We supply farm machines to a large manufacturer that sells them under its own name and reopens our price every year. It wants a folding multi-rotor drone for spraying small and steep fields, where tractors cannot go.

1. Carry 10 litres (10 kg) of spray liquid. We will build 10,000 drones a year.
2. Take off at less than 25 kg with a full tank, to stay in the lighter class of the flight rules.
3. Hover for 9 minutes with a full tank on one of the customer's packs: 44.4 V, 12 Ah, 4 kg, 151 x 195 x 70 mm, with a 3 x 8 mm rail low on each long side and the power socket in one end.
4. Empty the tank within 8 minutes, over a strip at least 4 m wide. Use the standard 110-degree flat-fan tips with a 15 mm flange that farms already stock.
5. Still be able to land if one motor stops with the tank full.
6. Fold to at most 900 x 900 x 700 mm for a pickup bed. One person folds it and changes the pack without tools.
7. Fill through an opening that takes a 50 mm hose, with the pack in place.
8. Survive a 3 g landing with a full tank.
9. Work in rain, dust and crop chemicals, and stand rinsing after each day.
10. Hold its height over the crop by itself, and show the pilot the view ahead.
11. Cost at most 1,600 US dollars to make, without the pack, and leave room for 3% less each year. Bought units should be types that several suppliers offer.
12. Our works moulds plastics and shapes light metal. It cannot lay up composites, and it has no moulds that unscrew threads.

The designer's answer:

**What the drone must lift**

My mass budget is 13.8 kg with the pack. Adding up pieces and wiring gives nearer 14.5 kg, so I size for 24.5 kg full, or 240 N.

Four rotors would each carry 60 N, and losing one means a crash. With six, a failed motor and its throttled opposite leave four, again at 60 N each. With eight, six remain. They carry 40 N each on average, and I size the structure for a peak of 50 N per rotor. I take eight.

The rotors stand on a 1,500 mm circle, 574 mm apart. Propellers of 533 mm leave 41 mm between tips. In hover each rotor lifts 30 N and needs about 225 W in theory. With half the input lost in blades and motor, that is 450 W, or 10 A. The shaft sees about 0.8 N m, which is the motor's rating; its peak is 1.3 N m. The blades are driven directly.

Each motor is canted 4 degrees about its arm, alternately. The arm points 20 degrees off the radius, so this adds 30 N x sin 4° x 0.75 m x cos 20° = 1.5 N m of yaw per rotor to the 0.8 N m of drag torque.

**Folding eight arms into a pickup bed**

Eight arms hinged at the body would be about 610 mm long. Folded down, they would strike the ground, since the frame stands at 492 mm. They would also load their hinges with 50 N x 0.61 m = 30 N m.

Instead, four fixed booms leave the corners, and each ends in a fork with two folding arms. The hinge lies 391 mm from the motor and sees 50 x 0.391 = 19.6 N m. One arm of each neighbouring pair folds 105 degrees and the other 87, so that one lies inside the other. The blades swing back over their arms.

Each arm turns on an upright 5 mm pin in an open-sided trough. A ribbed sleeve with an M28 x 2 thread screws over the trough's conical nose and takes out the play. Eight turns move it 16 mm, which clears the 14 mm nose. Folded, the same sleeve locks on a tongue of the fork.

**Tubes without composites**

Carbon tube would be lighter, but we cannot make it, and buying it would strain the price. Booms, arms, legs and the two frame plates are 7075-T6 aluminium, sawn or blanked.

- **Boom, 28 x 1 mm.** Two rotors at peak bend it by 100 N x 604 mm = 60 N m at its clamp bolt. The section there, less the holes, has a modulus of 446 mm³, so the stress is 135 MPa. The edge of the hole may see three times that, still below the yield of about 500 MPa. But every flight repeats about 240 MPa there in hover, with vibration on top, so the fatigue life has to be worked out before release.
- **Arm, 22 x 1 mm.** At its inner rivet hole it sees 15.7 N m over 298 mm³, or 53 MPa.

Forks, arm roots and motor seats are moulded in PA6-GF30. The arm root's neck reaches about 24 MPa if the sleeve carries nothing (17.5 N m over 720 mm³). That is safe once, as the moist plastic bears about 100 MPa, but fatigue needs a test.

The booms lie between a 1.5 mm lower plate and a 2 mm upper one, which is compressed in flight. One moulded clamp half, used eight times, holds all four.

**Tank, pack and pumps in one stack**

A pack on top of the body would displace the satellite receiver. A pack beside the tank would upset the balance. So the pack lies flat on the tank, under the body, with 2.8 mm above it. It slides out forwards past a thumb latch. The pumps behind the tank partly balance it.

The filler leans out between the right legs, clear of the pack. Its neck has a 68 mm bore.

The tank is blow-moulded in HDPE, with spout and coarse filler thread in the parting plane. A blown wall cannot hold screws, so twelve moulded bosses with M4 inserts are spin-welded on. The tray and the pump plate have 7.5 mm holes under wide washers, to take up the tank's scatter.

**Legs that the tank ties together**

A 3 g landing puts 24.5 x 9.81 x 3 = 720 N on four legs, 180 N each. They splay 16 degrees, for a track of 480 mm. The tank is clamped to all four, 315 mm up, and acts as a stretcher. Below it a leg bends by 180 N x 87 mm = 15.7 N m. A 16 x 1 mm tube has 166 mm³, so it sees 94 MPa. Coming down on one skid, as on a slope, doubles that to 188 MPa, still below the yield.

**Four nozzles under the side rotors**

Each tip gives 0.38 l/min at 2.8 bar, so four give 1.52 l/min and empty the tank in 6.6 minutes. They hang on lances under the four side rotors, about 1.35 m apart across the flight, where the downwash carries the spray. Two 1 l/min diaphragm pumps each feed two tips, front or rear. Bayonet caps close at one angle only, so the fans stay across the flight path.

**Keeping liquid away from the electronics**

Speed controllers sit in closed pods under the motors, with their transistors on a finned die-cast lid in the rotor wash. The motors stay open: their windings are varnished, their bearings have rubber seals on both sides, and scuppers drain the base. The body has foam seals, and filters over its vents. The arm hinges are open too, so the booms are plugged at their inner ends and drain outside the body.

**Making 10,000 a year**

- Shells, boom clamps and blades are injection-moulded. Screw threads on injection-moulded pieces are cut afterwards.
- Motor bases, bells, hubs and brackets are die-cast, and only their seats and holes are machined.
- The leg clamp is sliced from one extrusion and serves both tank and radar.
- Bearings, tips, fittings, pumps and screws are common types.

**Wires and hoses**

Arm wires run inside the tubes and pass the hinge pin on its open side. Each arm has a 20 A fuse. The two battery leads run side by side, so that their fields largely cancel at the compass. Spray hoses run outside, where a leak shows.

**Assembly and service**

Arms are built, wired and shut first. Then booms are clamped between the plates, arms pinned, the power board hung and the lower cover closed. Legs, tank, radar, top cover, hoses and propellers follow. An arm is held by one pin, but its wires run through the boom to plugs inside the body, so changing it is a workshop job.

**Check against the brief**

1. 10 litres: my estimate is just over 10 to the brim; to be tested by filling.
2. Under 25 kg: to be weighed. It is 24.5 kg on paper as drawn, with little margin. The larger propellers, longer tubes and stronger motors may take more than the 0.5 kg that is left, or about 60 g per rotor; any excess must be saved on other pieces. The aluminium tubes weigh about 1.1 kg; composite ones would be lighter.
3. 9 minutes: missed in practice. 533 Wh / 3.55 kW gives 9.0 minutes with the pack flat and no reserve. A spraying flight gets lighter and sprays for only 6.6 minutes. Larger, slower propellers on a wider circle must cut the hover power; their size has to be worked out, and they cost mass and folded size. The longer booms and arms bend harder, so their stresses must be recalculated.
4. Emptying: met by calculation, 6.6 minutes. Standard tips: met, the caps seat their 15 mm flange. The 4 m strip is to be tested.
5. Motor failure: missed as drawn. Six rotors must then lift 40 N each on average. From the hover figure that takes 450 W x (40/30)^1.5 = 690 W, against the motor's 770 W. But opposite rotors turn the same way, so four are left against two, and to hold the yaw these two must lift 60 N each, which takes 1,270 W and is too much. With the opposite rotor kept at 35 N, the highest load is 42 N, or 750 W, so the margin is very thin. That leaves 20 W to steer with, which is too little. Stronger motors must be chosen, to suit the larger propellers; they add mass. The landing must then be tested.
6. Folded: the rigid pieces fit as drawn, about 760 x 760 mm without the hoses, and under 600 mm high. The hoses bulge when folded; if a trial shows that they need more than the 70 mm left on each side, their ties must move; the wider rotor circle must stay within the 900 mm. Sleeves, blades and latch work by hand.
7. Filling: met; at least 60 mm is clear inside the strainer.
8. 3 g landing: the leg tubes hold by calculation; skid tees, brackets, tank, welds and clamps are to be tested.
9. Rain, dust, chemicals and daily rinsing: to be tested. The motor bearings are the weak spot: spray reaches them, and would wash the grease out of open ones. So they are sealed, at the same size; how long the seals last is part of the test.
10. Height and view: a scanning radar on the left legs and a front camera are fitted; to be tested in flight.
11. Cost: not costed. Aluminium tube, the shared clamps and the common bought types serve it. Every piece must still be priced against the 1,600 dollars and the yearly 3%, and second suppliers sought for the radar, radio and motor parts.
12. Works: met for plastics and light metal; no composites and no unscrewing moulds. The steel pins, shafts and springs, the rubber and foam pieces and the circuit boards are outside its trades, and makers for them have yet to be found.

The drone has no stop button. The radio stops the motors, and drawing the pack isolates everything. But the tank is filled with the pack in place, so an arming switch on the body must keep the motors off meanwhile. Its place and its wiring have to be worked out, as the link from the power board to the flight board has no free wire.

The model below still lacks these, and all three hold up its release:

- propellers and rotor circle, with booms and arms to suit
- motors
- arming switch

design.py (build123d, millimetres) builds the pieces and their assembly, and ends with product, the parts list, where each made piece names the folder of its shop programs. Its other words: bodies: what moves as one, the first standing still; joins: how the copies of a body hold; joints: a tree, each at 0 in the pose drawn; stops: copies that meet at the end of a range; springs: their two ends; order: each copy with the way it comes from, and how far; show: about six seconds of the product at work; carries: the load of its use; yearly: how many are made in a year; spec: the ratings, loads, sizes and flows of such a product; drives: what moves each axis; tools: tool points with their payload; balances: it walks, flies, swims or balances; harnesses: wires and cables with their ends, holds and runs, cut to length. Part 1 of 4:

FILE: design.py
"""Eight-rotor crop sprayer with a 10 litre tank. The nose is +y, the filler +x, the radar -x."""

import functools
import math

from build123d import *


# Layout
WHEELBASE = 1500
BOOM_Z = 492  # height of a boom's axis in its clamp
DIHEDRAL = 1.5
CANT = 4  # each pod is rolled about its arm, to help the yaw
FORK_R = 380  # centre of the aircraft to centre of a fork
HINGE_AT = 34  # centre of a fork to a hinge pin
FOLD, OUTER_FOLD, BLADE_FOLD = 105, 87, 90  # of two neighbouring arms, one folds inside the other
PROP_HEADINGS = (20, -15, 10, -20, 15, -10, -20, 10)
DRAFT, CORE_DRAFT, CAST_DRAFT, SHUT_OFF = 1, 0.6, 2, 4
GLUE_GAP, SOFT_GRIP, STRETCH = 0.1, 0.3, 0.7  # on the diameter
BEARING_PRESS, BEARING_SLIP, JOURNAL_PRESS = 0.01, 0.01, 0.004  # an M6 and an H7 seat, and k5 journals
M3_CLEAR, M3_COARSE, M4_CLEAR, SMALL_CLEAR = 3.4, 3.6, 4.5, 2.5
PILOT, SMALL_PILOT = 2.5, 1.8  # for the 2.9 and 2.2 thread-forming screws
NUT_HOLE, NUT_FLANGE, NUT_HEAD, NUT_L, NUT_THREAD = 5, 8, 0.8, 8.2, 3.7  # M3 blind rivet nuts
BOLT_FIT = 4.1  # a close hole for an M4 bolt that locates a tube
WIDE_WASHER, MOUNT_WASHER = (9, 3.2, 0.8), (12, 4.3, 1.6)  # ISO 7093 M3, DIN 7349 M4
MOUNT_HOLE = 7.5  # round an M4 screw: takes up the scatter of the blown tank
RIVET_D, RIVET_HOLE, RIVET_HEAD, RIVET_GRIP = 3.2, 3.3, 6.7, 4.25

# Centre frame
PLATE_T, UPPER_T = 1.5, 2  # the upper plate is in compression in flight
CLAMP_R, CLAMP_L, CLAMP_H, CLAMP_WALL, CLAMP_GAP = 89, 46, 17, 2.4, 0.4
CLAMP_BOLTS = [(x, y) for x in (-17, 17) for y in (-18.5, 18.5)]
LOWER_Z, UPPER_Z = BOOM_Z - CLAMP_H - PLATE_T, BOOM_Z + CLAMP_H  # undersides of the plates
UPPER_TOP = UPPER_Z + UPPER_T
LOWER_HALF, LOWER_WINDOW = 103, 104
UPPER_WAIST, UPPER_CORNER = (82, 26), (98, 62)
UPPER_WINDOW = (104, 86)
STANDOFFS, STANDOFF_L = [(x, y) for x in (-26, 26) for y in (-62, 62)], 30
POWER_BOARD, POWER_BOARD_T = (66, 76, 16), 2  # half width, half length and corner cut
POWER_BOARD_Z = LOWER_Z - STANDOFF_L - POWER_BOARD_T
BATTERY_LEADS, LEAD_HOLE = [(35, -54), (42, -68)], 5.5  # side by side, so that their fields cancel at the compass
PORTS = {"left pump": (-21, -71), "right pump": (21, -71), "radar": (-54, -49), "meter": (54, -49), "battery": (0, -71)}
PORT, PORT_OUTSIDE, PORT_COLLAR = (15.4, 9), (18.2, 12.2), 2.5
BOOT_H, BOOT_WALL = 7.5, 1.3
HOSE_D, CABLE_D, COAX_D = 6, 4, 1.4
ARM_SOCKET_R, SIGNAL_SOCKET_R, SOCKET_SIDE = 38, 53, 8  # along and beside each boom's line
FLIGHT_SOCKET, RADIO_SOCKET = (0, 12), (0, 36)

# Electrics
VOLTS, MOTOR_AMPS, PUMP_WATTS = 44.4, 10, 25  # a motor's current in hover with a full tank
FLIGHT_LINK = ("+5V", "GND", "VSENSE", "PRESSURE1", "PWM1", "PWM2", "PWM3", "PWM4", "PRESSURE2", "GND", "PUMP1", "PUMP2", "PACK_SCL", "PACK_SDA", "FLOW1", "FLOW2",
               "PWM5", "PWM6", "PWM7", "PWM8", "RADIO_IN", "RADIO_OUT", "CANH", "CANL", "+5V", "GND")
RADIO_LINK = ("+12V_RADIO", "GND", "RADIO_IN", "RADIO_OUT")  # a serial port of its own, which never leaves the body
RADAR_LINK = ("+12V_RADAR", "GND", "CANH", "CANL")
PACK_LINK = ("PACK_SCL", "PACK_SDA")  # SMBus: cell voltages, current, temperature and charge
METER_LINK = ("+5V_METER", "GND", "FLOW1", "FLOW2", "PRESSURE1", "PRESSURE2")
GNSS_LINK = ("+5V", "GND", "GNSS_IN", "GNSS_OUT", "SCL", "SDA")

# Covers
WALL = 2
COVER_PLAN, COVER_NOSE = [(106, 0), (107.5, 35), (111, 66), (108, 86)], 98  # an eighth of the outline
COVER_SIDE = [(108, 430), (107, 452), (106, 474), (104, 496), (100, 509), (90, 517), (60, 522.5), (12, 525)]  # half width, height
SKIRT_Z, APRON_Z, BROW_Z = 474, 443, 478.6
APRON, BROW = (50, 76), (43, 49)  # half widths at the narrow and the wide edge
COLLAR_R, COLLAR_FROM, COLLAR_TO = 19, 116, 143
COLLAR_Z = BOOM_Z + 1
COVER_SCREWS = [(75, 0), (0, 75), (-75, 0), (0, -75)]
SEAL_W, SEAL_SQUEEZE = 5, 1.4  # a square section, between the lower plate and the skirt
BOOM_SEAL_AT, BOOM_SEAL_T, BOOM_SEAL_SQUEEZE = 133, 8, 1.6
TUB, TUB_H, TUB_FLANGE = (73, 83, 20), 36, 3.5  # half width, half length and corner cut
TUB_EARS = [(x, y) for x in (-47, 47) for y in (-92, 92)]
GASKET_T, GASKET_SQUEEZE = 1.5, 0.3
FOAM_T, FOAM_SQUEEZE = 3, 1
TUB_Z = LOWER_Z - FOAM_T + FOAM_SQUEEZE
GROMMET_HOLE = 12
FILTER, FILTER_T, FILTER_Z, FILTER_SCREW = (50, 20), 4, -18, 32
FILTER_X, FILTER_WALL, FILTER_PILOT = TUB[0] + 0.5, 1.5, 7
FILTER_SLOTS = (-20, -10, 0, 10, 20)
CAMERA_BOX, CAMERA_H, CAMERA_Y = (80, 28), 30, 102
CAMERA_D, LAMP_D, LAMP_X, CAMERA_Z = 16, 11, 19, -15.5
CAMERA_SCREWS = [(-36, -4), (36, -4)]
CAMERA_LEAD_Y = 98

# Avionics
CASE, CASE_H, CASE_WALL = (46, 62), 15, 1.6
CASE_EARS = [(0, -36), (0, 36)]
DECK, DAMPERS = (46, 112), [(x, y) for x in (-13, 13) for y in (-49, 49)]
DAMPER_HOLE, DAMPER_BORE, DAMPER_FLANGE, DAMPER_CAP = 6, 4, 1.5, 0.5
DAMPER_H = DAMPER_CAP + 2 * DAMPER_FLANGE + PLATE_T
DECK_Z = UPPER_TOP + NUT_HEAD + DAMPER_CAP + DAMPER_FLANGE
BOARD_T = 1.6
FLIGHT_BOARD, FLIGHT_SCREWS = (41, 57), [(x, y) for x in (-16, 16) for y in (-24, 24)]
FLIGHT_BOARD_Z = -9  # under the deck
FLIGHT_PORT, GNSS_PORT = (0, -16), (0, 23)
GNSS, GNSS_Y = (28, 28, 5), -6
RADIO, RADIO_Y, RADIO_SCREWS = (42, 22, 13), 70, [(-12, 0), (12, 0)]
AERIAL_D, AERIAL_L, PLUG_L = 9, 94, 14
STUD_D, STUD_L, PLUG_RELIEF = 6, 12, (4.7, 2)

# Booms, forks and arms
BOOM_D, BOOM_WALL, BOOM_FROM, BOOM_L = 28, 1, 64, 302
ARM_D, ARM_WALL = 22, 1
BUNG_AT, BUNG_T, LOOM_D, LOOM_SIDE = 5, 6, 6, 6  # in the inner end of a boom
COAX_SIDE, BUNG_SLIT, LOOM_RISE = 9, 0.6, 4.5
DRAIN_D, BOOM_DRAIN, FORK_DRAIN, FORK_RIVET = 4, 150, -10.5, -39
FORK_D, FORK_SOCKET, FORK_FLANGE = 34, 62, 4
FORK_LUG = (-39, 40, 51)  # middle, length and width of the screw flange
FORK_SCREWS = [(x, y) for x in (-53, -25) for y in (-21, 21)] + [(35, 0)]
STUB_D, STUB_L, NOSE_L, NOSE_D = 30, 76, 14, 28.2  # the nose is the cone that the sleeve grips
NECK_D, NECK_FLATS, NECK_BORE, NECK_PLAY = 22, 20, 15, 0.2
EAR_GAP, EAR_L, EAR_BACK, LIP_LAND = 12, 15, 7.5, 0.8
PIN_D, PIN_HOLE, PIN_SEAT, AERIAL_SEAT = 5, 5.1, 17, 25  # seats lie this far from the fork's middle plane
PIN_PLAY, PIN_HEAD, PIN_SOCKET, PIN_THREAD_L, PIN_RUN_OUT = 0.04, (8.5, 3), (3, 2), 9.3, 1.7
PIN_SHANK = 2 * PIN_SEAT - PIN_RUN_OUT - 1  # the nut has 1 mm of thread left to set the hinge's friction
SOCKET_D = 28  # outside of the sockets at both ends of an arm tube; also the M28 x 2 sleeve thread
LOCK_PITCH, LOCK_TURNS = 2, 8
ROOT_THREAD, ROOT_FLOOR, ROOT_RIVET, ROOT_L = (44, 83), 48, 78, 86  # from the hinge pin
SLEEVE_D, SLEEVE_L, SLEEVE_RIBS = 34, 30, 12
SLEEVE_AT = STUB_L - NOSE_L - HINGE_AT
TONGUE_L, TONGUE_W = 36, 19  # from the hinge pin; the sleeve of a folded arm screws over it

# Motor pods
POD_D, POD_WALL, POD_RIM, POD_TOP, POD_DECK = 68, 2.2, -14, 19, 3
POD_SOCKET, POD_RIVET = (34, 70), 52  # from the motor's axis
POD_POSTS = [(24, 0), (-12, 21), (-12, -21)]
LEAD_AT, BUSH_D, BUSH_BORE, BUSH_H, LEAD_SEAL_T, PHASES_D = (0, -22), 13, 10.4, 4, 3, 6.4  # where the phase leads enter the pod
LENS_HALF, LENS_TOP, LENS_PROUD = 20, 7, 1.2
ESC_D, ESC_Z = 60, -8  # its transistors face down from this height
BRIDGE_Y, BRIDGE_PITCH, FET_H = -10, 14, 1
HEAT_PAD, WEEP_D = (42, 8), 2
HEAT_PAD_Z = ESC_Z - FET_H - GASKET_T + GASKET_SQUEEZE
ESC_POWER, ESC_SIGNAL, ESC_PHASES = (-15.5, 4.2), (-20, 5), (0, -24)  # rows of wire holes
WIRE_PITCH, WIRE_HOLE = 5.5, 1.9
LID_T, LID_SCREW_Z = 3.5, -13
LID_FLOOR = POD_RIM - GASKET_T + GASKET_SQUEEZE
MOTOR_PCD = 36
BASE_D, BASE_T, BASE_RIM = 66, 2.5, 7
SCUPPER_W = 8
LOWER_BEARING, UPPER_BEARING = (6, 10.2, 19, 6), (8, 10.6, 16, 5)  # 626 and 688: bore, inner ring, outside, width
UPPER_BEARING_Z, TOWER_H, TOWER_D = 19, 25, 25
WAVE_WASHER = (15.6, 12.8, 0.2, 0.9)  # outside, inside, sheet and working height; preloads the upper bearing
WAVE_Z, BELL_NOSE_Z = UPPER_BEARING_Z - WAVE_WASHER[3], UPPER_BEARING_Z + UPPER_BEARING[3]
STATOR_D, STATOR_H, STATOR_BORE, STATOR_Z, COIL_END, SLOTS, POLES = 60, 10, 22, 13, 2.5, 24, 28
RING_D, RING_WALL, RING_Z, AIR_GAP = 68, 1.5, (10, 27), 0.4
BELL_RIM, BELL_TOP, BELL_WALL, BELL_SPIGOT, BELL_HUB_Z, PLINTH_D = 31, 36, 1.8, 2.5, 26, 36
SHAFT_Z, SHAFT_PRESS, CLIP_GROOVE, CLIP_T = (-2.5, 38.5), 0.04, 5, 0.7  # DIN 6799 groove
SHAFT_HEAD, HUB_PILOT = 9.9, 10  # the head holds the bell down and centres the propeller
STOCK = 0.5  # on cast faces that are machined

# Propellers
PROP_D, PROP_PITCH, PIVOT_R = 533, 178, 18  # 21 x 7 inch
HUB_T, HUB_W, HUB_BLOCK, HUB_FLOOR = 7.5, 20, (15.8, 34), 3
HUB_SCREWS, HUB_PIVOTS = [(0, -12), (0, 12)], [(-PIVOT_R, 0), (PIVOT_R, 0)]
ROOT_W, ROOT_T, SHANK_L = 20, 4.5, 20
GATE_FLAT = 0.8  # keeps the scar of the gate off the hub
WASHER_D, WASHER_T = 16, 0.35
BLADE_RING, BLADE_RING_GAP = (10, 2), 1.55  # an O-ring under each blade keeps its friction
PIVOT_D, PIVOT_L, PIVOT_SUNK, PIVOT_PLAY = 5, 9, 2, 0.02  # the pivot screw's shoulder is borne by both hub and plate
PIVOT_HOLE = PIVOT_D + 0.1  # in the plate: takes up the scatter of the two pivots' distance
HUB_H = HUB_T - PIVOT_SUNK + PIVOT_L - PLATE_T
BLADE_LIFT = HUB_H - HUB_T - ROOT_T - 2 * WASHER_T
BLADE_ROWS = [(17, 9.4, -9.4, 3.9, 3.3, 0), (24, 9.8, -10, 3.9, 3, 0.08), (36, 12, -16, 4, 2, 0.45), (54, 17, -27, 4, 1.2, 0.85), (78, 19, -31, 3.8, 0.9, 1),
              (106, 18.5, -29.5, 3.4, 0.9, 1), (136, 16.5, -26.5, 3, 0.9, 1), (166, 14, -23, 2.6, 0.9, 1), (194, 11.5, -19.5, 2.3, 0.9, 1), (218, 9, -16.5, 2, 0.9, 1),
              (235, 6, -14, 1.7, 0.9, 1), (244, 2.5, -12, 1.5, 0.9, 1), (PROP_D / 2 - PIVOT_R, -2, -10, 1.2, 0.9, 1)]  # from the pivot: leading edge, trailing edge, thickness, edge land, share of the pitch

# Landing gear
TRACK, SPLAY, LEG_Y = 480, 16, 55
LEG_D, SKID_D, RUNG_D, GEAR_WALL = 16, 18, 10, 1
LEG_FROM, LEG_L, SKID_L, RUNG_AT, RUNG_L = 12, 458, 452, 50, 90
CUSHION_D, CUSHION_L, CUSHION_END = 25, 50, 4
TEE_L, TEE_H, TEE_WALL, TEE_RIVET = 44, 62, 3, 30
BRACKET_T, BRACKET_X, BRACKET_HALF, LEG_SOCKET_D, LEG_SOCKET_L, LEG_BOLT = 7, (79, 103), 68, 23, 42, 28
BRACKET_SCREWS = [(93, -22), (93, 22)]
CLIP_H, CLIP_WALL, CLIP_EAR, CLIP_HOLE, CLIP_JAWS, CLIP_SLIT = 20, 2.5, 24, 18, (6, 6), 1  # leg clamps
CLIP_BACK = LEG_D / 2 + CLIP_WALL
CLIP_GRIP = sum(CLIP_JAWS) + CLIP_SLIT
TANK_CLIP_AT, RADAR_CLIP_AT = 315, 98  # along the leg

# Tank and battery
TANK_WALL, TANK_ROUND, TANK_GAP = 3, 22, 2  # the gap lies between its sides and the leg clamps
TANK_TOP, TANK_KEEL, TANK_REAR = 358, 187, -130
TANK_CREASE, TANK_CHIN = (154, 287), (125, 224)  # y, z at the front
TANK_WAIST, TANK_BILGE = (158, 255), (140, 230)  # x, z at the sides
TANK_CORNER = 124
FILLER_AT, FILLER_LEAN, FILLER_D, FILLER_NECK, FILLER_BEND = (205, 375), 16, 74, 24, (46, 46)
FILLER_PITCH, FILLER_THREAD, FILLER_START, FILLER_TURNS, FILLER_PLAY = 6, -12.5, 20, 1.5, 0.4  # a moulded thread, from this height and angle
THREAD_RIB = (2, 3.4, 1.6)  # height, width at the foot and at the crest
FILLER_BORE = FILLER_D - 2 * TANK_WALL
NECK_SPIGOT, SPOUT_BLEND = 8, 8
CAP_D, CAP_BODY, CAP_H, CAP_T, VENT_D = 88, 83.5, 20, 2.4, 6
STRAINER_FLANGE, OUTLET_RECESS = 1, 24.4
STRAINER_SEAT = STRAINER_FLANGE + GASKET_SQUEEZE
FILLER_SEAT = FILLER_BORE + 2 * STRAINER_SEAT
OUTLET_D, OUTLET_L, OUTLET_BORE, OUTLET_PITCH, OUTLET_CAP_L = 30, 16, 21, 1.5, 10
OUTLET_HOLE, OUTLET_THREAD = 25, (-2.5, -12.4)
ELBOW_THREAD, ELBOW_SEAT, ELBOW_AXIS, ELBOW_REACH, ELBOW_INSERT = (9.73, 0.907, 6), 8, 15, 23.5, 18.5  # G1/8 swivel elbow for 8 mm hose
BOSS_H, BOSS_FLATS, BOSS_FOOT = 10, 12, (22, 2)  # to the face of its insert
INSERT_D, INSERT_L, INSERT_FLANGE, INSERT_GROOVE = 6.4, 8, (12, 1), (0.4, 1.5)
BATTERY, BATTERY_REAR, BATTERY_RIB = (151, 195, 70), -40, (3, 8)
TRAY_Z, TRAY_T, TRAY_H, TRAY_REAR, TRAY_PLAY = 360.5, 2.2, 24, -68, 0.4
TRAY_SCREWS = [(x, y) for x in (-92, 92) for y in (-28, 110)]
TRAY_HOOKS, HOOK_L, TRAY_FOOT = (-15, 55, 125), 24, 19
TRAY_FRONT = BATTERY_REAR + BATTERY[1] + TRAY_PLAY
TRAY_HALF = BATTERY[0] / 2 + BATTERY_RIB[0] + TRAY_PLAY
HOOK_Z = TRAY_T + BATTERY_RIB[1] + TRAY_PLAY
TRAY_WALL, TRAY_FLARE, HOOK_RAMP = 2.8, (4, 15), (3, 10)  # lead-ins: how far they open, over what length
DOCK, DOCK_Y, DOCK_SEAT, DOCK_PLUG_Z = (26, 16, 24), -54, 9, 11
DOCK_TERMINAL_X, DOCK_TERMINAL_Z, DOCK_TOWER = 3, (26, 14), 33  # plus above minus, in a tower on the dock's right half
DOCK_SCREWS, DOCK_Z = [(x, DOCK_Y + y) for x in (-20, 20) for y in (-5, 5)], DOCK_SEAT + DAMPER_CAP + DAMPER_FLANGE
LATCH_W, LATCH_D, LATCH_NOSE, LATCH_RAMP, LATCH_TRAVEL, LATCH_PLAY = 20, 15, 4.5, 20, 5.5, 0.25  # a sprung bolt
LATCH_FLOOR, LATCH_WALL, LATCH_WEB, LATCH_STEM, THUMB_PAD = -22, 2.4, 22, 6, (12, 16, 3)
LATCH_SPRING = {"wire": 0.8, "outer": 9, "active_coils": 8, "free_length": 32, "fitted_length": -LATCH_FLOOR}  # 8 N shut, 13 N pressed

# Spray system
PUMP_X, PUMP_Z, PUMP_HEAD, PUMP_MOTOR = 30, 250, (44, 46, 40), (42, 52)
PUMP_PORT_Z, PUMP_SCREWS, GAUGE_PORT, SENSOR_L = 18, [(-14, 12), (14, 30)], (0, -14.5), 24
PUMP_PLATE_Y = TANK_REAR - BOSS_H
PUMP_FACE_Y = PUMP_PLATE_Y - PLATE_T
PUMP_AXIS_Y = PUMP_FACE_Y - PUMP_HEAD[1] / 2
PUMP_MOUNTS, PUMP_EAR, PUMP_PLATE_TOP = [(x, z) for z in (318, 254) for x in (-73, 73)], 8, 340
HOOD_SIDE, HOOD_CORNER, HOOD_DEEP, HOOD_ROUND, HOOD_DRAFT = [(31, 160), (62, 236), (62, 352)], 24, 54, 18, 1.5  # half width, height
HOOD_SCREWS, HOOD_POST, HOOD_WELL = [(0, 328), (-43, 229), (43, 229)], 10.6, 7
PUMP_WINDOWS = [((76, 30), 304), ((52, 56), 218)]  # size and height
HOOD_VENTS, HOOD_VENT = [(x, z) for x in (-25, 25) for z in (301, 309, 317, 325)], (28, 3.5)
LEAD_NOTCH = PUMP_HEAD[1] / 2
METER_Z = TANK_KEEL - OUTLET_L - ELBOW_SEAT - ELBOW_AXIS
METER_D, METER_SCREWS = 42, [(-12, 0), (12, 0)]
METER_INLET, METER_BRANCH, METER_OUTLET = 38, 46, 66  # ahead of and above the meter's middle
BARB_L, SUCTION_D, SUCTION_WALL, HOSE_LAP = 12, 8, 1, 10
BRANCH_OUT, BRANCH_HALF, BRANCH_TURN = 15, 19, 20  # hose tees
LANCE_X, LANCE_D, LANCE_WALL, LANCE_L = -18, 16, 2, 124
HEAD_L, HEAD_PORT_Z, HEAD_SPIGOT, HEAD_FLANGE, HEAD_HEEL, HEAD_SCREW_Y = 74, -61, 14, 4.5, 13, 12.5
HEAD_BOSS, FITTING_THREAD, FITTING_L = 12, (6, 1, 5), 19  # M6 push-in fitting for 6 mm hose
NOZZLE_SOCKET, NOZZLE_L, NOZZLE_D, NOZZLE_BORE = 14, 38, 14, 7
BAYONET_D, BAYONET_L, BAYONET_TURN, LUG_D, LUG_R, LUG_Z, DETENT = 18, 10, 60, 4, 11.5, -3, 0.3
TIP_GASKET_T, TIP_SQUEEZE = 3, 0.45
CHECK_D, CHECK_L, CHECK_PLAY, CHECK_RING, CHECK_RING_AT = 10, 13, 0.3, (7.5, 1.5), 10  # seat of a standard cartridge check valve
TIP_FLANGE, TIP_FLANGE_T, TIP_D, TIP_FLATS = 15, 2, 11, 8  # standard flat-fan tip
BLEED_Z, BLEED_BOSS, BLEED_THREAD, BLEED_FLOOR, KNOB_D, KNOB_H = -12, 20, 8, 8, 18, 11
BLEED_PITCH, BLEED_TAP_L = 1.25, 8
KNOB_NECK, KNOB_NOSE = BLEED_BOSS - BLEED_FLOOR + 2.2, 5

# Radar
RADAR_D, RADAR_L, RADAR_X, RADAR_Z = 109, 152, 195, 158
RADAR_BACK_D, RADAR_CONE, RADAR_BASE_L, RADAR_FLOOR, RADOME_ROUND = 52, 22, 30, 3, 14
RADAR_SCREWS = [(x, y) for x in (-12, 12) for y in (-12, 12)]
RADAR_PLATE_T, RADAR_PLATE_W, RADAR_BEND_R, RADAR_LEAD, RADAR_PORT = 3, 92, 4.5, 8, 14

ADD, CUT, KEEP = Mode.ADD, Mode.SUBTRACT, Mode.INTERSECT
ON_BASE = (Align.CENTER, Align.CENTER, Align.MIN)
QUARTERS = (0, 90, 180, 270)


def sin(degrees):
    return math.sin(math.radians(degrees))


def cos(degrees):
    return math.cos(math.radians(degrees))


def tan(degrees):
    return math.tan(math.radians(degrees))


def facing(origin, way):
    """A plane at origin whose z axis points along way."""
    return Plane(origin, z_dir=way)


# Where the main groups stand
ROTOR_FROM_FORK = (WHEELBASE / 2 * cos(22.5) - FORK_R, WHEELBASE / 2 * sin(22.5))
SPREAD = math.degrees(math.atan2(ROTOR_FROM_FORK[1], ROTOR_FROM_FORK[0]))
ARM_L = round(math.hypot(*ROTOR_FROM_FORK) - HINGE_AT)  # hinge pin to motor
ARM_TUBE_L = ARM_L - ROOT_FLOOR - POD_SOCKET[0]
LEG_TOP = (LOWER_Z - CUSHION_D / 2) / cos(SPLAY)
FLIP, ALONG_X = Rot(180, 0, 0), Rot(0, 90, 0)
HANDS = [-1, 1] * 4  # the way that each arm folds and its rotor turns; 1 is anticlockwise from above
SPRAY_ARMS = (0, 3, 4, 7)
BOOMS = [Rot(0, 0, 45 + turn) * Pos(CLAMP_R, 0, BOOM_Z) * Rot(0, -DIHEDRAL, 0) * Pos(-CLAMP_R, 0, 0) for turn in QUARTERS]
CLAMPS = [Rot(0, 0, 45 + turn) * Pos(CLAMP_R, 0, BOOM_Z) for turn in QUARTERS]
FORKS = [boom * Pos(FORK_R, 0, 0) for boom in BOOMS]
ARMS = [FORKS[k // 2] * Rot(0, 0, hand * SPREAD) * Pos(HINGE_AT, 0, 0) for k, hand in enumerate(HANDS)]
PODS = [arm * Pos(ARM_L, 0, 0) * Rot(hand * CANT, 0, 0) for arm, hand in zip(ARMS, HANDS)]
MOTORS = [pod * Pos(0, 0, POD_TOP) for pod in PODS]
PROP_TURNS = [heading - 90 * ((k + 1) // 2) for k, heading in enumerate(PROP_HEADINGS)]
ROTORS = [motor * Rot(0, 0, turn) for motor, turn in zip(MOTORS, PROP_TURNS)]
HUBS = [rotor * Pos(0, 0, BELL_TOP) for rotor in ROTORS]
PIVOTS = [hub * Rot(0, 0, turn) * Pos(PIVOT_R, 0, HUB_T) for hub in HUBS for turn in (0, 180)]
LANCES = [PODS[k] * Pos(LANCE_X, 0, POD_RIM - LID_T) for k in SPRAY_ARMS]
NOZZLES = [lance * Pos(0, 0, -HEAD_L - LANCE_L) for lance in LANCES]
GEARS = [Rot(0, 0, turn) * Pos(TRACK / 2, 0, CUSHION_D / 2) * Rot(0, -SPLAY, 0) for turn in (0, 180)]  # right, left; z runs up the legs
LEGS = [gear * Pos(0, side * LEG_Y, 0) for gear in GEARS for side in (1, -1)]
TEES = [leg * Rot(0, 0, 180 * (k % 2)) for k, leg in enumerate(LEGS)]
BRACKETS = [gear * Pos(0, 0, LEG_TOP) for gear in GEARS]
TANK_CLIPS = [leg * Pos(0, 0, TANK_CLIP_AT) * Rot(180 * (k % 2), 0, 0) * Rot(0, 0, DRAFT) for k, leg in enumerate(LEGS)]
RADAR_CLIPS = [LEGS[2] * Pos(0, 0, RADAR_CLIP_AT) * FLIP, LEGS[3] * Pos(0, 0, RADAR_CLIP_AT)]
RADAR = Pos(-RADAR_X, 0, RADAR_Z) * Rot(0, -90, 0)
FILLER = Pos(FILLER_AT[0], 0, FILLER_AT[1]) * Rot(0, FILLER_LEAN, 0)
REARWARD = Rot(90, 0, 0)  # x stays, y points up, z to the rear
OUTLET = Pos(0, 0, TANK_KEEL - OUTLET_L) * Rot(0, 180, 0)
PUMP_FACE = Pos(0, PUMP_FACE_Y, 0) * REARWARD
PUMPS = [Pos(side * PUMP_X, PUMP_AXIS_Y, PUMP_Z) for side in (-1, 1)]
BRANCHES = [pump * Pos(0, -PUMP_HEAD[1] / 2, PUMP_PORT_Z) * REARWARD * Rot(0, 0, BRANCH_TURN) for pump in PUMPS]
TRAY = Pos(0, 0, TRAY_Z)
LATCH_AT = (0, TRAY_FRONT + LATCH_D / 2)
LATCH = TRAY * Pos(*LATCH_AT)
ELBOW = OUTLET * Pos(0, 0, ELBOW_SEAT) * Rot(0, 0, -90)
SENSORS = [pump * Pos(*GAUGE_PORT) * FLIP for pump in PUMPS]
HEAD_PORT = Pos(0, 0, HEAD_PORT_Z) * Rot(0, -90, 0)
LANCE_FITTINGS = [lance * HEAD_PORT * Pos(0, 0, HEAD_BOSS) for lance in LANCES]
FILTER_SEATS = [Rot(0, 0, turn) * Pos(FILTER_X, 0, FILTER_Z) * Plane.YZ.location for turn in (0, 180)]
FILTERS = [Pos(0, 0, TUB_Z) * seat for seat in FILTER_SEATS]
CAMERA_FRONT = Pos(0, CAMERA_BOX[1] / 2 + 0.5, CAMERA_Z) * Rot(0, 0, 180) * REARWARD
CAMERA_FACE = Pos(0, CAMERA_Y, LOWER_Z) * CAMERA_FRONT
FRAME_BOLTS = [tuple((clamp * Pos(x, y, 0)).position)[:2] for clamp in CLAMPS for x, y in CLAMP_BOLTS]
BOOM_BOLTS = [tuple(clamp.position)[:2] for clamp in CLAMPS]
ARM_SOCKETS, SIGNAL_SOCKETS = ([tuple((CLAMPS[k // 2] * Pos(r - CLAMP_R, hand * SOCKET_SIDE, 0)).position)[:2] for k, hand in enumerate(HANDS)] for r in (ARM_SOCKET_R, SIGNAL_SOCKET_R))
TRAY_SEATS = [Pos(x, y, TANK_TOP - abs(y) * tan(DRAFT)) * Rot(-math.copysign(DRAFT, y), 0, 0) * Pos(0, 0, BOSS_H) for x, y in TRAY_SCREWS]
INSERTS = [*[clip * Pos(BOSS_H - CLIP_BACK - TANK_GAP, CLIP_HOLE, 0) * ALONG_X for clip in TANK_CLIPS],
           *TRAY_SEATS, *[Pos(x, PUMP_PLATE_Y, z) * REARWARD for x, z in PUMP_MOUNTS]]


# Features that many pieces share

def outline(points, plane=Plane.XY, r=0):
    """A sketch of a polygon, with corners of radius r."""
    with BuildSketch(plane, mode=Mode.PRIVATE) as sketch:
        Polygon(*points, align=None)
        if r:
            fillet(sketch.vertices(), r)
    return sketch.sketch


def plane_at(at):
    return at if isinstance(at, Plane) else Plane(at) if isinstance(at, Location) else Plane(Pos(*at))


def lathe(points, at=(0, 0), mode=ADD):
    """Revolves an outline of (radius, height) about the z axis of at."""
    at = plane_at(at)
    return revolve(outline(points, Plane(at.origin, x_dir=at.x_dir, z_dir=-at.y_dir)), Axis(at.origin, at.z_dir), mode=mode)


def peg(d, z0, z1, at=(0, 0), draft=0, mode=ADD):
    """A round boss of diameter d at z0, which narrows toward z1 by its draft."""
    return lathe([(0, z0), (d / 2, z0), (d / 2 - abs(z1 - z0) * tan(draft), z1), (0, z1)], at, mode)


def bore(d, z0, z1, at=(0, 0), draft=0):
    return peg(d, z0, z1, at, draft, CUT)


def prism(points, z0, z1, at=(0, 0), r=0, draft=0, mode=ADD):
    """Extrudes a polygon from z0 to z1, narrowing by its draft."""
    plane = plane_at(at).offset(z0)
    face = outline(points, plane, r).face()
    way = plane.z_dir * math.copysign(1, z1 - z0)
    return extrude(face if face.normal_at().dot(way) > 0 else -face, abs(z1 - z0), dir=way, taper=draft, mode=mode)


def rounded(block, r, end, mode=ADD):
    """Adds or cuts a block with the edges of its lowest (0) or highest (-1) face rounded."""
    block = block.solid()
    return add(block.fillet(r, block.faces().sort_by(Axis.Z)[end].edges()), mode=mode)


def oblong(w, h, x=0, y=0):
    return [(x - w / 2, y - h / 2), (x + w / 2, y - h / 2), (x + w / 2, y + h / 2), (x - w / 2, y + h / 2)]


def octagon(x, y, cut, grow=0):
    x, y, cut = x + grow, y + grow, cut + grow * (1 - tan(22.5))
    return both_sides([(x - cut, -y), (x, cut - y), (x, y - cut), (x - cut, y)])


def both_sides(points):
    """An outline from its right half."""
    return [*points, *[(-x, y) for x, y in reversed(points)]]


def round_about(r, count, start=0):
    return [(r * cos(start + 360 * k / count), r * sin(start + 360 * k / count)) for k in range(count)]


def holes(d, places, z0, z1, at=(0, 0)):
    with BuildSketch(plane_at(at).offset(z0), mode=Mode.PRIVATE) as sketch:
        with Locations(*places):
            Circle(d / 2)
    extrude(sketch.sketch, z1 - z0, mode=CUT)


def cored(d, places, z0, z1):
    """Moulded holes of diameter d at z0, which widen toward z1."""
    for at in places:
        bore(d, z0, z1, at, -CORE_DRAFT)


def minor(d, pitch):
    """The bore of a metric nut thread."""
    return round(d - 1.08 * pitch, 1)


def grip_ribs(d, rib, count, z0, z1):
    """Half-round ribs on a knob or cap of diameter d."""
    one = peg(rib, z0, z1, draft=DRAFT, mode=Mode.PRIVATE)
    with PolarLocations(d / 2, count, 180 / count):
        add(one)


def tube(d, wall, length, cross_holes=()):
    """A tube along z, with holes (height, angle, diameter, whether through both walls)."""
    with BuildPart() as part:
        with BuildSketch():
            Circle(d / 2)
            Circle(d / 2 - wall, mode=CUT)
        extrude(amount=length)
        for z, angle, hole, through in cross_holes:
            bore(hole, -d if through else 0, d, facing((0, 0, z), (cos(angle), sin(angle), 0)))
    return part.part


def washer(d, hole, t):
    return tube(d, (d - hole) / 2, t)


# Centre frame

def cover_plan(half, z=0, grow=0):
    """The body's outline from above, scaled to this half width and then grown all round."""
    quarter = [*COVER_PLAN, (COVER_NOSE, COVER_NOSE), *[(y, x) for x, y in COVER_PLAN[:0:-1]]]
    plan = [Vector(x, y).rotate(Axis.Z, turn) / COVER_PLAN[0][0] * half for turn in QUARTERS for x, y in quarter]
    return Wire([Edge.make_spline([point + point.normalized() * grow + Vector(0, 0, z) for point in plan[1:] + plan[:1]], periodic=True)])


def make_lower_plate():
    with BuildPart() as plate:
        extrude(Face(cover_plan(LOWER_HALF)), PLATE_T, dir=(0, 0, 1))
        prism(oblong(*CAMERA_BOX, y=CAMERA_Y), 0, PLATE_T, r=6)
        for turn in (45, 135):
            prism(oblong(2 * (COLLAR_TO - 1), 2 * (COLLAR_R - WALL) + 0.8), 0, PLATE_T, Rot(0, 0, turn), r=1)  # floors of the cover's collars
        prism(oblong(LOWER_WINDOW, LOWER_WINDOW), 0, PLATE_T, r=22, mode=CUT)
        prism(oblong(2 * LAMP_X + 10, 8, y=CAMERA_LEAD_Y - 2), 0, PLATE_T, r=3, mode=CUT)
        holes(M3_CLEAR, [*FRAME_BOLTS, *STANDOFFS, *[(x, y + RADIO_Y) for x, y in RADIO_SCREWS], *[(x, y + CAMERA_Y) for x, y in CAMERA_SCREWS]], 0, PLATE_T)
        holes(M4_CLEAR, both_sides(BRACKET_SCREWS), 0, PLATE_T)
        holes(BOLT_FIT, BOOM_BOLTS, 0, PLATE_T)
        holes(NUT_HOLE, TUB_EARS, 0, PLATE_T)
    return plate.part


def make_upper_plate():
    quarter = [UPPER_WAIST, UPPER_CORNER, UPPER_CORNER[::-1], UPPER_WAIST[::-1]]
    with BuildPart() as plate:
        prism([(x * cos(a) - y * sin(a), x * sin(a) + y * cos(a)) for a in QUARTERS for x, y in quarter], 0, UPPER_T, r=6)
        prism(oblong(*UPPER_WINDOW), 0, UPPER_T, r=28, mode=CUT)
        holes(M3_CLEAR, FRAME_BOLTS, 0, UPPER_T)
        holes(BOLT_FIT, BOOM_BOLTS, 0, UPPER_T)
        holes(NUT_HOLE, COVER_SCREWS + DAMPERS, 0, UPPER_T)
    return plate.part


def make_boom_clamp():
    """Half a clamp; turned end over end, the same piece is the upper half."""
    boom, top = Rot(0, -DIHEDRAL, 0) * ALONG_X, -CLAMP_GAP / 2
    with BuildPart() as clamp:
        peg(BOOM_D + 2 * CLAMP_WALL, -CLAMP_L, CLAMP_L, boom)
        prism(oblong(CLAMP_L, CLAMP_L), top, -CLAMP_H, draft=DRAFT, mode=KEEP)
        peg(10, top, -CLAMP_H, draft=DRAFT)
        for x, y in CLAMP_BOLTS:
            peg(8.4, top, -CLAMP_H, (x, y), DRAFT)
            if y > 0:
                prism(oblong(3, 2 * y, x), top, -CLAMP_H, draft=DRAFT)
        bore(BOOM_D, -CLAMP_L, CLAMP_L, boom)
        cored(M4_CLEAR, [(0, 0)], -CLAMP_H, 0)
        cored(M3_CLEAR, CLAMP_BOLTS, -CLAMP_H, 0)
    return clamp.part


@functools.cache
def cover_skin(depth):
    """The top cover's smooth body, this far under its surface."""
    side, count, sections = Edge.make_spline([Vector(x, 0, z) for x, z in COVER_SIDE]), 20, []
    for k in range(count + 1):
        slope = side % (k / count)
        at = side @ (k / count) + Vector(-slope.Z, 0, slope.X) * depth
        sections.append(cover_plan(at.X, at.Z))
    return Solid.make_loft(sections)


def arch(r, drop, plane, lean=2 * DRAFT):
    """A sketch of a round arch whose legs spread by the draft."""
    foot = r / cos(lean) + drop * tan(lean)
    with BuildSketch(plane, mode=Mode.PRIVATE) as sketch:
        with BuildLine():
            crown = CenterArc((0, 0), r, lean, 180 - 2 * lean)
            Polyline(crown @ 1, (-foot, -drop), (foot, -drop), crown @ 0)
        make_face()
    return sketch.sketch


def cover_collars(r, start, end):
    """The four arches under which the booms leave the cover."""
    with BuildPart() as collar:
        extrude(arch(r, COLLAR_Z - SKIRT_Z + 2, Plane.YZ.offset(start)), end - start + 5)
        split(bisect_by=facing((end, 0, 0), (1, 0, tan(SHUT_OFF))), keep=Keep.BOTTOM)
    return [Rot(0, 0, 45 + turn) * Pos(0, 0, COLLAR_Z) * collar.part for turn in QUARTERS]


def cover_underside():
    """All that lies below the cover's edge: the skirt, the apron at the rear and the brow over the camera."""
    with BuildPart() as below:
        prism(oblong(400, 400), APRON_Z - 40, SKIRT_Z)
        prism(both_sides([(APRON[0], APRON_Z), (APRON[1], SKIRT_Z)]), 90, 200, Plane.XZ, mode=CUT)
        prism(both_sides([(BROW[1], SKIRT_Z), (BROW[0], BROW_Z)]), -200, -90, Plane.XZ)
        fillet(below.edges().filter_by(Axis.Y).filter_by_position(Axis.Z, APRON_Z - 1, APRON_Z + 1), 15)
    return below.part


def cover_posts():
    with BuildPart() as posts:
        for at in COVER_SCREWS:
            peg(10.4, UPPER_TOP + NUT_HEAD, COVER_SIDE[-1][1], at, -DRAFT)
        add(cover_skin(WALL / 2), mode=KEEP)
    return posts.part


def cover_wells():
    seat = UPPER_TOP + NUT_HEAD
    return [lathe([(0, seat - 1), (M3_CLEAR / 2, seat - 1), (M3_CLEAR / 2, seat + WALL), (3.5, seat + WALL), (3.9, seat + 20), (0, seat + 20)], at, Mode.PRIVATE) for at in COVER_SCREWS]


def make_top_cover():
    with BuildPart() as cover:
        add(cover_skin(0))
        add(cover_collars(COLLAR_R, COLLAR_FROM, COLLAR_TO))
        fillet(cover.edges(Select.NEW), WALL)
        add(cover_underside(), mode=CUT)
        add(cover_skin(WALL), mode=CUT)
        add(cover_collars(COLLAR_R - WALL, COLLAR_FROM - 5, COLLAR_TO + 5), mode=CUT)
        add(cover_posts())
        add(cover_wells(), mode=CUT)
    return cover.part


def make_cover_seal():
    """Runs round inside the skirt, and meets the four boom seals at its corners."""
    skirt = COVER_PLAN[0][0] - WALL - 0.2
    with BuildPart() as seal:
        extrude(Face(cover_plan(skirt, grow=SEAL_SQUEEZE), [cover_plan(skirt, grow=SEAL_SQUEEZE - SEAL_W)]), SEAL_W, dir=(0, 0, 1))
        for turn in QUARTERS:
            prism(oblong(SEAL_W, 2 * COLLAR_R, BOOM_SEAL_AT - 2), 0, SEAL_W, Rot(0, 0, 45 + turn))
        prism(oblong(2 * BOOM_SEAL_AT + 1, 2 * BOOM_SEAL_AT + 1), 0, SEAL_W, Rot(0, 0, 45), mode=KEEP)
    return seal.part


def make_boom_seal():
    with BuildPart() as seal:
        extrude(arch(COLLAR_R - WALL + BOOM_SEAL_SQUEEZE, COLLAR_Z - LOWER_Z - PLATE_T + BOOM_SEAL_SQUEEZE, Plane.XY), BOOM_SEAL_T)
        bore(BOOM_D - STRETCH, 0, BOOM_SEAL_T)
    return seal.part


def make_lower_cover():
    floor = WALL - TUB_H
    with BuildPart() as cover:
        prism(octagon(*TUB), 0, -TUB_H, r=10, draft=1.5)
        fillet(cover.edges().group_by(Axis.Z)[0], 4)
        prism(octagon(*TUB, TUB_FLANGE), 0, -WALL, r=10 + TUB_FLANGE, draft=DRAFT)
        for x, y in TUB_EARS:
            prism(oblong(11, 15, x, y - math.copysign(2.5, y)), 0, -WALL, r=4, draft=DRAFT)
            peg(8, 0, FOAM_T - FOAM_SQUEEZE - NUT_HEAD, (x, y), DRAFT)
        for side in FILTER_SEATS:
            prism(oblong(2 * FILTER_SCREW + 10, FILTER[1] + 5), -2, 0, side, r=3)
        for x, y in PORTS.values():
            prism(oblong(*PORT_OUTSIDE, x, y), floor, -TUB_H - PORT_COLLAR, r=2.5, draft=DRAFT)
        room = prism(octagon(*TUB, -WALL), 0, floor, r=10 - WALL, draft=1.5, mode=Mode.PRIVATE).solid()
        add(room.fillet(4 - WALL, room.edges().group_by(Axis.Z)[0]), mode=CUT)
        for x, y in both_sides([(TUB[0] - 3.5, -FILTER_SCREW), (TUB[0] - 3.5, FILTER_SCREW)]):
            prism(oblong(4.6, 4.6, x, y), floor - 0.2, FILTER_Z + 4, draft=CORE_DRAFT)
        for side in FILTER_SEATS:
            for x in FILTER_SLOTS:
                prism(oblong(6, FILTER[1] - 5, x), -5, 0, side, r=2, mode=CUT)
            holes(SMALL_PILOT, [(-FILTER_SCREW, 0), (FILTER_SCREW, 0)], -FILTER_PILOT, 0, side)
        for x, y in PORTS.values():
            prism(oblong(*PORT, x, y), floor + 1, -TUB_H - 3, r=1, draft=DRAFT, mode=CUT)
        holes(GROMMET_HOLE, BATTERY_LEADS, -TUB_H, floor)
        holes(M3_CLEAR, TUB_EARS, -WALL, FOAM_T)
    return cover.part


def make_lower_gasket():
    with BuildPart() as gasket:
        prism(octagon(*TUB, TUB_FLANGE), 0, FOAM_T, r=10 + TUB_FLANGE)
        prism(octagon(*TUB, -WALL), 0, FOAM_T, r=10 - WALL, mode=CUT)
    return gasket.part


def make_port_boot():
    """Rides on its cable, and is stretched over a port's collar once the plug is in."""
    w, h = (size - STRETCH for size in PORT_OUTSIDE)
    with BuildPart() as boot:
        prism(oblong(w + 2 * BOOT_WALL, h + 2 * BOOT_WALL), 0, -BOOT_H, r=2.2 + BOOT_WALL, draft=DRAFT)
        fillet(boot.edges().group_by(Axis.Z)[0], 1.5)
        prism(oblong(w, h), 0, BOOT_WALL - BOOT_H, r=2.2, draft=DRAFT, mode=CUT)
        bore(CABLE_D, -BOOT_H, 0)
    return boot.part


def make_filter_frame():
    wall = FILTER_WALL
    with BuildPart() as frame:
        prism(oblong(FILTER[0] + 2 * wall, FILTER[1] + 2 * wall), 0, FILTER_T + wall, r=3 + wall, draft=DRAFT)
        prism(oblong(2 * FILTER_SCREW + 8, 9), 0, wall, r=4, draft=DRAFT)
        prism(oblong(*FILTER), 0, FILTER_T, r=3, draft=DRAFT, mode=CUT)
        for x in FILTER_SLOTS:
            prism(oblong(7, FILTER[1] - 4, x), FILTER_T, FILTER_T + wall, r=2, mode=CUT)
        holes(SMALL_CLEAR, [(-FILTER_SCREW, 0), (FILTER_SCREW, 0)], 0, wall)
    return frame.part


def make_air_filter():
    with BuildPart() as pad:
        prism(oblong(*FILTER), 0, FILTER_T, r=3)
    return pad.part


def make_camera_housing():
    with BuildPart() as housing:
        prism(oblong(*CAMERA_BOX), 0, -CAMERA_H, r=6, draft=2)
        fillet(housing.edges().group_by(Axis.Z)[0], 3)
        prism(oblong(2 * LAMP_X + 20, 20), -2, 0, CAMERA_FRONT, r=7)
        with BuildPart(mode=Mode.PRIVATE) as room:
            prism(oblong(CAMERA_BOX[0] - 2 * WALL, CAMERA_BOX[1] - 2 * WALL), 0, WALL - CAMERA_H, r=6 - WALL, draft=2)
            fillet(room.edges().group_by(Axis.Z)[0], 1.2)
            for at in CAMERA_SCREWS:
                prism(oblong(5.6, 5.6, *at), -CAMERA_H, 0, draft=CORE_DRAFT, mode=CUT)
        add(room.part, mode=CUT)
        cored(PILOT - 0.2, CAMERA_SCREWS, -10, 0)
        bore(CAMERA_D + GLUE_GAP, -5, 0, CAMERA_FRONT)
        holes(LAMP_D + GLUE_GAP, [(-LAMP_X, 0), (LAMP_X, 0)], -5, 0, CAMERA_FRONT)
    return housing.part


def make_controller_deck():
    with BuildPart() as deck:
        prism(oblong(*DECK), 0, PLATE_T, r=8)
        prism(oblong(16, 10, *GNSS_PORT), 0, PLATE_T, r=2, mode=CUT)
        holes(DAMPER_HOLE, DAMPERS, 0, PLATE_T)
        holes(M3_CLEAR, CASE_EARS, 0, PLATE_T)
    return deck.part


def make_controller_case():
    floor = CASE_WALL - CASE_H
    with BuildPart() as case:
        prism(oblong(*CASE), 0, -CASE_H, r=5, draft=DRAFT)
        fillet(case.edges().group_by(Axis.Z)[0], 1.5 * CASE_WALL)
        prism(oblong(1.8, 2 * CASE_EARS[1][1]), 0, -9, draft=DRAFT)
        for at in CASE_EARS:
            peg(6.4, 0, -10, at, DRAFT)
        prism(oblong(CASE[0] - 2 * CASE_WALL, CASE[1] - 2 * CASE_WALL), 0, floor, r=5 - CASE_WALL, draft=DRAFT, mode=CUT)
        for at in FLIGHT_SCREWS:
            peg(4.8, FLIGHT_BOARD_Z, floor, at, -DRAFT)
        fillet(case.edges().filter_by(lambda edge: all(abs((edge @ t).Z - floor) < 0.001 for t in (0, 0.5, 1))), CASE_WALL / 2)
        cored(SMALL_PILOT - 0.1, FLIGHT_SCREWS, -CASE_H, FLIGHT_BOARD_Z)
        cored(PILOT - 0.1, CASE_EARS, 0, -10)
        prism(oblong(32, 10, *FLIGHT_PORT), -CASE_H, floor, r=2, mode=CUT)
    return case.part


def make_flight_board():
    with BuildPart() as board:
        prism(oblong(*FLIGHT_BOARD), 0, BOARD_T, r=3)
        holes(SMALL_CLEAR, FLIGHT_SCREWS, 0, BOARD_T)
    return board.part


def make_power_board():
    with BuildPart() as board:
        prism(octagon(*POWER_BOARD), 0, POWER_BOARD_T)
        holes(3.2, STANDOFFS, 0, POWER_BOARD_T)
        holes(LEAD_HOLE, BATTERY_LEADS, 0, POWER_BOARD_T)
    return board.part


# Booms, forks and arms

BOOM_HOLES = [(BOOM_DRAIN - BOOM_FROM, 0, DRAIN_D, False), (FORK_R + FORK_RIVET - BOOM_FROM, 0, RIVET_HOLE, True)]
BOOM_BOLT = Pos(0, 0, CLAMP_R - BOOM_FROM) * Rot(0, DIHEDRAL - 90, 0)  # upright when the boom is fitted


def make_boom():
    """A bolt through both frame plates and two rivets in the fork take its twist; water drains outside the body."""
    with BuildPart() as boom:
        add(tube(BOOM_D, BOOM_WALL, BOOM_L, BOOM_HOLES))
        bore(BOLT_FIT, -BOOM_D, BOOM_D, BOOM_BOLT)
    return boom.part


def make_loom_bung():
    """Goes over two finished looms and an aerial lead; its slits close as it is pushed into the boom."""
    with BuildPart() as bung:
        peg(BOOM_D - 2 * BOOM_WALL + STRETCH, 0, BUNG_T)
        for turn, side, d in ((90, LOOM_SIDE, LOOM_D), (270, LOOM_SIDE, LOOM_D), (180, COAX_SIDE, COAX_D + 0.2)):
            holes(d, [(side, 0)], 0, BUNG_T, Rot(0, 0, turn))
            prism(oblong(BOOM_D / 2, BUNG_SLIT, side + BOOM_D / 4), 0, BUNG_T, Rot(0, 0, turn), mode=CUT)
    return bung.part


def make_arm_bung():
    """Seals the loom into the pod's end of an arm tube."""
    with BuildPart() as bung:
        peg(ARM_D - 2 * ARM_WALL + STRETCH, 0, BUNG_T)
        holes(LOOM_D, [(-LOOM_RISE, 0)], 0, BUNG_T)
    return bung.part


ARM_TUBE_HOLES = {hand: [(ROOT_RIVET - ROOT_FLOOR, 0, RIVET_HOLE, False), (ARM_L - ROOT_FLOOR - POD_RIVET, hand * CANT, RIVET_HOLE, False)] for hand in (-1, 1)}


def make_arm_tube_cw():
    """The outer rivet hole sets the motor's cant."""
    return tube(ARM_D, ARM_WALL, ARM_TUBE_L, ARM_TUBE_HOLES[-1])


def make_arm_tube_ccw():
    return tube(ARM_D, ARM_WALL, ARM_TUBE_L, ARM_TUBE_HOLES[1])


STUBS = {hand: Rot(0, 0, hand * SPREAD) for hand in (-1, 1)}
TONGUES = [STUBS[hand] * Pos(HINGE_AT, 0, 0) * Rot(0, 0, hand * fold) for hand, fold in ((1, FOLD), (-1, OUTER_FOLD))]
CHEEK = (NECK_FLATS + NECK_PLAY) / 2

def fork_hollows():
    """The boom's socket, and two troughs that open to the side to which their arms fold. All run out past their mouths in a slope."""
    boom_end, seat = BOOM_FROM + BOOM_L - FORK_R, (BOOM_D + GLUE_GAP) / 2
    trough, lean = (NECK_D + NECK_PLAY) / 2, tan(2 * SHUT_OFF)
    heel = HINGE_AT - trough / sin(FOLD)
    mouth = [(0, -FORK_SOCKET - 5), (seat + 0.6, -FORK_SOCKET - 5), (seat + 0.6, -FORK_SOCKET), (seat, 0.6 - FORK_SOCKET)]
    boom_room = lathe([*mouth, (seat, boom_end), (13, boom_end + 0.2), (13, 2), (7, 16), (0, 16)], ALONG_X, Mode.PRIVATE)
    hollows = [split(boom_room, facing((-FORK_SOCKET, 0, FORK_D / 2), (-1, 0, tan(SHUT_OFF))), Keep.BOTTOM, Mode.PRIVATE)]
    for hand, stub in STUBS.items():
        with BuildSketch(Plane(stub * Plane.YZ.location), mode=Mode.PRIVATE) as section:
            Circle(trough)
            Rectangle(STUB_D, 2 * CHEEK, mode=KEEP)
        run_out = Plane(stub * facing((STUB_L + 0.2, 0, CHEEK), (1, 0, lean)).location)
        hollows += [split(hollow, run_out, Keep.BOTTOM, Mode.PRIVATE) for hollow in (
            extrude(section.sketch, STUB_L + 5, mode=Mode.PRIVATE),
            prism([(heel, 0), (STUB_L + 5, 0), (STUB_L + 5, hand * 20), (heel + 20 / tan(FOLD), hand * 20)][::hand], 0, CHEEK, stub, draft=SHUT_OFF, mode=Mode.PRIVATE))]
    return hollows


@functools.cache
def fork_shell():
    """Half a fork, above its middle plane."""
    with BuildPart() as shell:
        lathe([(0, -FORK_SOCKET), (FORK_D / 2 - 1, -FORK_SOCKET), (FORK_D / 2, 1 - FORK_SOCKET), (FORK_D / 2, -8), (16, 6), (10, 22), (0, 22)], ALONG_X)
        for stub in STUBS.values():
            lathe([(0, 0), (STUB_D / 2, 0), (STUB_D / 2, STUB_L - NOSE_L), (NOSE_D / 2, STUB_L), (0, STUB_L)], stub * ALONG_X)
            peg(11, 8, PIN_SEAT, stub * Pos(HINGE_AT, 0, 0), 3)
        split(bisect_by=Plane.XY)
        prism(oblong(*FORK_LUG[1:], FORK_LUG[0]), 0, FORK_FLANGE, r=4.5, draft=DRAFT)
        prism([(10, 0), (40, -26), (40, 26)], 0, FORK_FLANGE, draft=DRAFT)  # web between the troughs
        add(fork_hollows(), mode=CUT)
        lip, nose = (math.sqrt((d / 2) ** 2 - (CHEEK + LIP_LAND) ** 2) for d in (STUB_D, NOSE_D))
        for hand, stub in STUBS.items():
            land = [(HINGE_AT - 12, lip + 2), (HINGE_AT - 9, lip), (STUB_L - NOSE_L, lip), (STUB_L + 1, nose), (STUB_L + 1, lip + 2)]
            prism([(x, hand * y) for x, y in land][::hand], CHEEK - 1, STUB_D / 2, stub, mode=CUT)  # blunts the lip of the open side
            bore(PIN_HOLE, 0, PIN_SEAT, stub * Pos(HINGE_AT, 0, 0))
        bore(RIVET_HOLE, 0, FORK_D, (FORK_RIVET, 0))
    return shell.part


def make_fork_top():
    with BuildPart() as top:
        add(fork_shell())
        for at in FORK_SCREWS:
            peg(6.8, FORK_FLANGE, 11.5, at, DRAFT)
        cored(PILOT - 0.1, FORK_SCREWS, 10, 0)
    return top.part


def fork_tongue():
    """A slice of the same cone as a trough's nose, along a folded arm."""
    r, taper = STUB_D / 2, (STUB_D - NOSE_D) / 2 / NOSE_L
    with BuildPart() as tongue:
        lathe([(0, PIN_D), (r, PIN_D), (r, SLEEVE_AT), (r - taper * (TONGUE_L - SLEEVE_AT), TONGUE_L - 0.3), (0, TONGUE_L)], ALONG_X)
        prism(oblong(2 * STUB_L, TONGUE_W), CHEEK, STUB_D, draft=DRAFT, mode=KEEP)
    return tongue.part


def make_fork_bottom(tapped=True):
    with BuildPart() as bottom:
        add(fork_shell())
        add([place * fork_tongue() for place in TONGUES])
        peg(13, 13, AERIAL_SEAT, draft=2)
        bore(STUD_D if tapped else 4, 8, AERIAL_SEAT)
        bore(DRAIN_D, 0, FORK_D, (FORK_DRAIN, 0))
        holes(M3_CLEAR, FORK_SCREWS, 0, FORK_FLANGE)
    return bottom.part


def make_fork_plug():
    """Shuts the two forks that carry no aerial."""
    with BuildPart() as plug:
        lathe([(0, 0), (PLUG_RELIEF[0] / 2, 0), (PLUG_RELIEF[0] / 2, -PLUG_RELIEF[1]), (STUD_D / 2, -PLUG_RELIEF[1]), (STUD_D / 2, -STUD_L), (0, -STUD_L)])
        peg(AERIAL_D + 3, 0, PLUG_L, draft=3)
        bore(AERIAL_D - 2, PLUG_L, 2, draft=DRAFT)
        bore(2, 2, 3 - STUD_L, draft=DRAFT)
    return plug.part


SOCKET_R = (ARM_D + GLUE_GAP) / 2
ROOT_BORE = [(0, EAR_L - 8), (EAR_GAP / 2 - 1, EAR_L - 8), (NECK_BORE / 2, EAR_L + 2), (NECK_BORE / 2 + 0.4, ROOT_FLOOR - 3), (SOCKET_R - 1.5, ROOT_FLOOR), (SOCKET_R, ROOT_FLOOR),
             (SOCKET_R + (ROOT_L - ROOT_FLOOR) * tan(CORE_DRAFT), ROOT_L), (0, ROOT_L)]
EAR_SLOT = [(-NECK_D / 2, -EAR_GAP / 2 - 0.4), (EAR_L, -EAR_GAP / 2), (EAR_L, EAR_GAP / 2), (-NECK_D / 2, EAR_GAP / 2 + 0.4)]


def make_arm_root():
    """Two ears take the hinge pin, and the wires pass between them."""
    r = NECK_D / 2
    with BuildPart() as root:
        with BuildSketch():
            with BuildLine():
                CenterArc((0, 0), r, 90, 90)
                Polyline((-r, 0), (ROOT_THREAD[0], 0), (ROOT_THREAD[0], r), (0, r))
            make_face()
        revolve(axis=Axis.X)
        Box(2 * ROOT_L, SOCKET_D, NECK_FLATS, mode=KEEP)
        lathe([(0, ROOT_THREAD[0] - 1), (SOCKET_D / 2 - 3, ROOT_THREAD[0] - 0.8), (SOCKET_D / 2, ROOT_THREAD[0]), (SOCKET_D / 2, ROOT_L - 3), (SOCKET_D / 2 - 1, ROOT_L), (0, ROOT_L)], ALONG_X)
        prism(EAR_SLOT, -SOCKET_D, SOCKET_D, Plane.XZ, mode=CUT)
        lathe(ROOT_BORE, ALONG_X, CUT)
        split(bisect_by=facing((-EAR_BACK, 0, 0), (1, 0, 0)))
        bore(PIN_HOLE, -r, r)
        bore(RIVET_HOLE, -SOCKET_D, 0, (ROOT_RIVET, 0))
    return root.part


def make_lock_sleeve():
    r, thread = SLEEVE_D / 2, SOCKET_D / 2
    with BuildPart() as sleeve:
        lathe([(0, 0), (r + 0.5, 0), (r, SLEEVE_L - 1), (r - 1, SLEEVE_L), (0, SLEEVE_L)])
        grip_ribs(SLEEVE_D - 1, 3.6, SLEEVE_RIBS, 0, SLEEVE_L - 5)
        lathe([(0, 0), (STUB_D / 2, 0), (NOSE_D / 2, NOSE_L), (thread, ROOT_THREAD[0] - SLEEVE_AT), (thread, SLEEVE_L), (0, SLEEVE_L)], mode=CUT)
    return sleeve.part


def make_hinge_pin():
    r, head, tip = (PIN_D - PIN_PLAY) / 2, PIN_HEAD[0] / 2, -PIN_SHANK - PIN_THREAD_L
    with BuildPart() as pin:
        lathe([(0, tip), (1.6, tip), (2, tip + 0.5), (2, -PIN_SHANK - PIN_RUN_OUT), (1.8, -PIN_SHANK - PIN_RUN_OUT), (1.8, -PIN_SHANK - 0.9), (r, -PIN_SHANK), (r, 0), (head, 0), (head, PIN_HEAD[1] - 0.6), (head - 0.6, PIN_HEAD[1]), (0, PIN_HEAD[1])])
        hex_socket(PIN_SOCKET[0], PIN_HEAD[1], PIN_SOCKET[1])
    return pin.part


# Motor pods

def lens_window(play=0):
    """The notch for the lamp's lens, as seen along the arm."""
    return both_sides([(LENS_HALF + 1 - play, POD_RIM - 1), (LENS_HALF - play, LENS_TOP - play)])
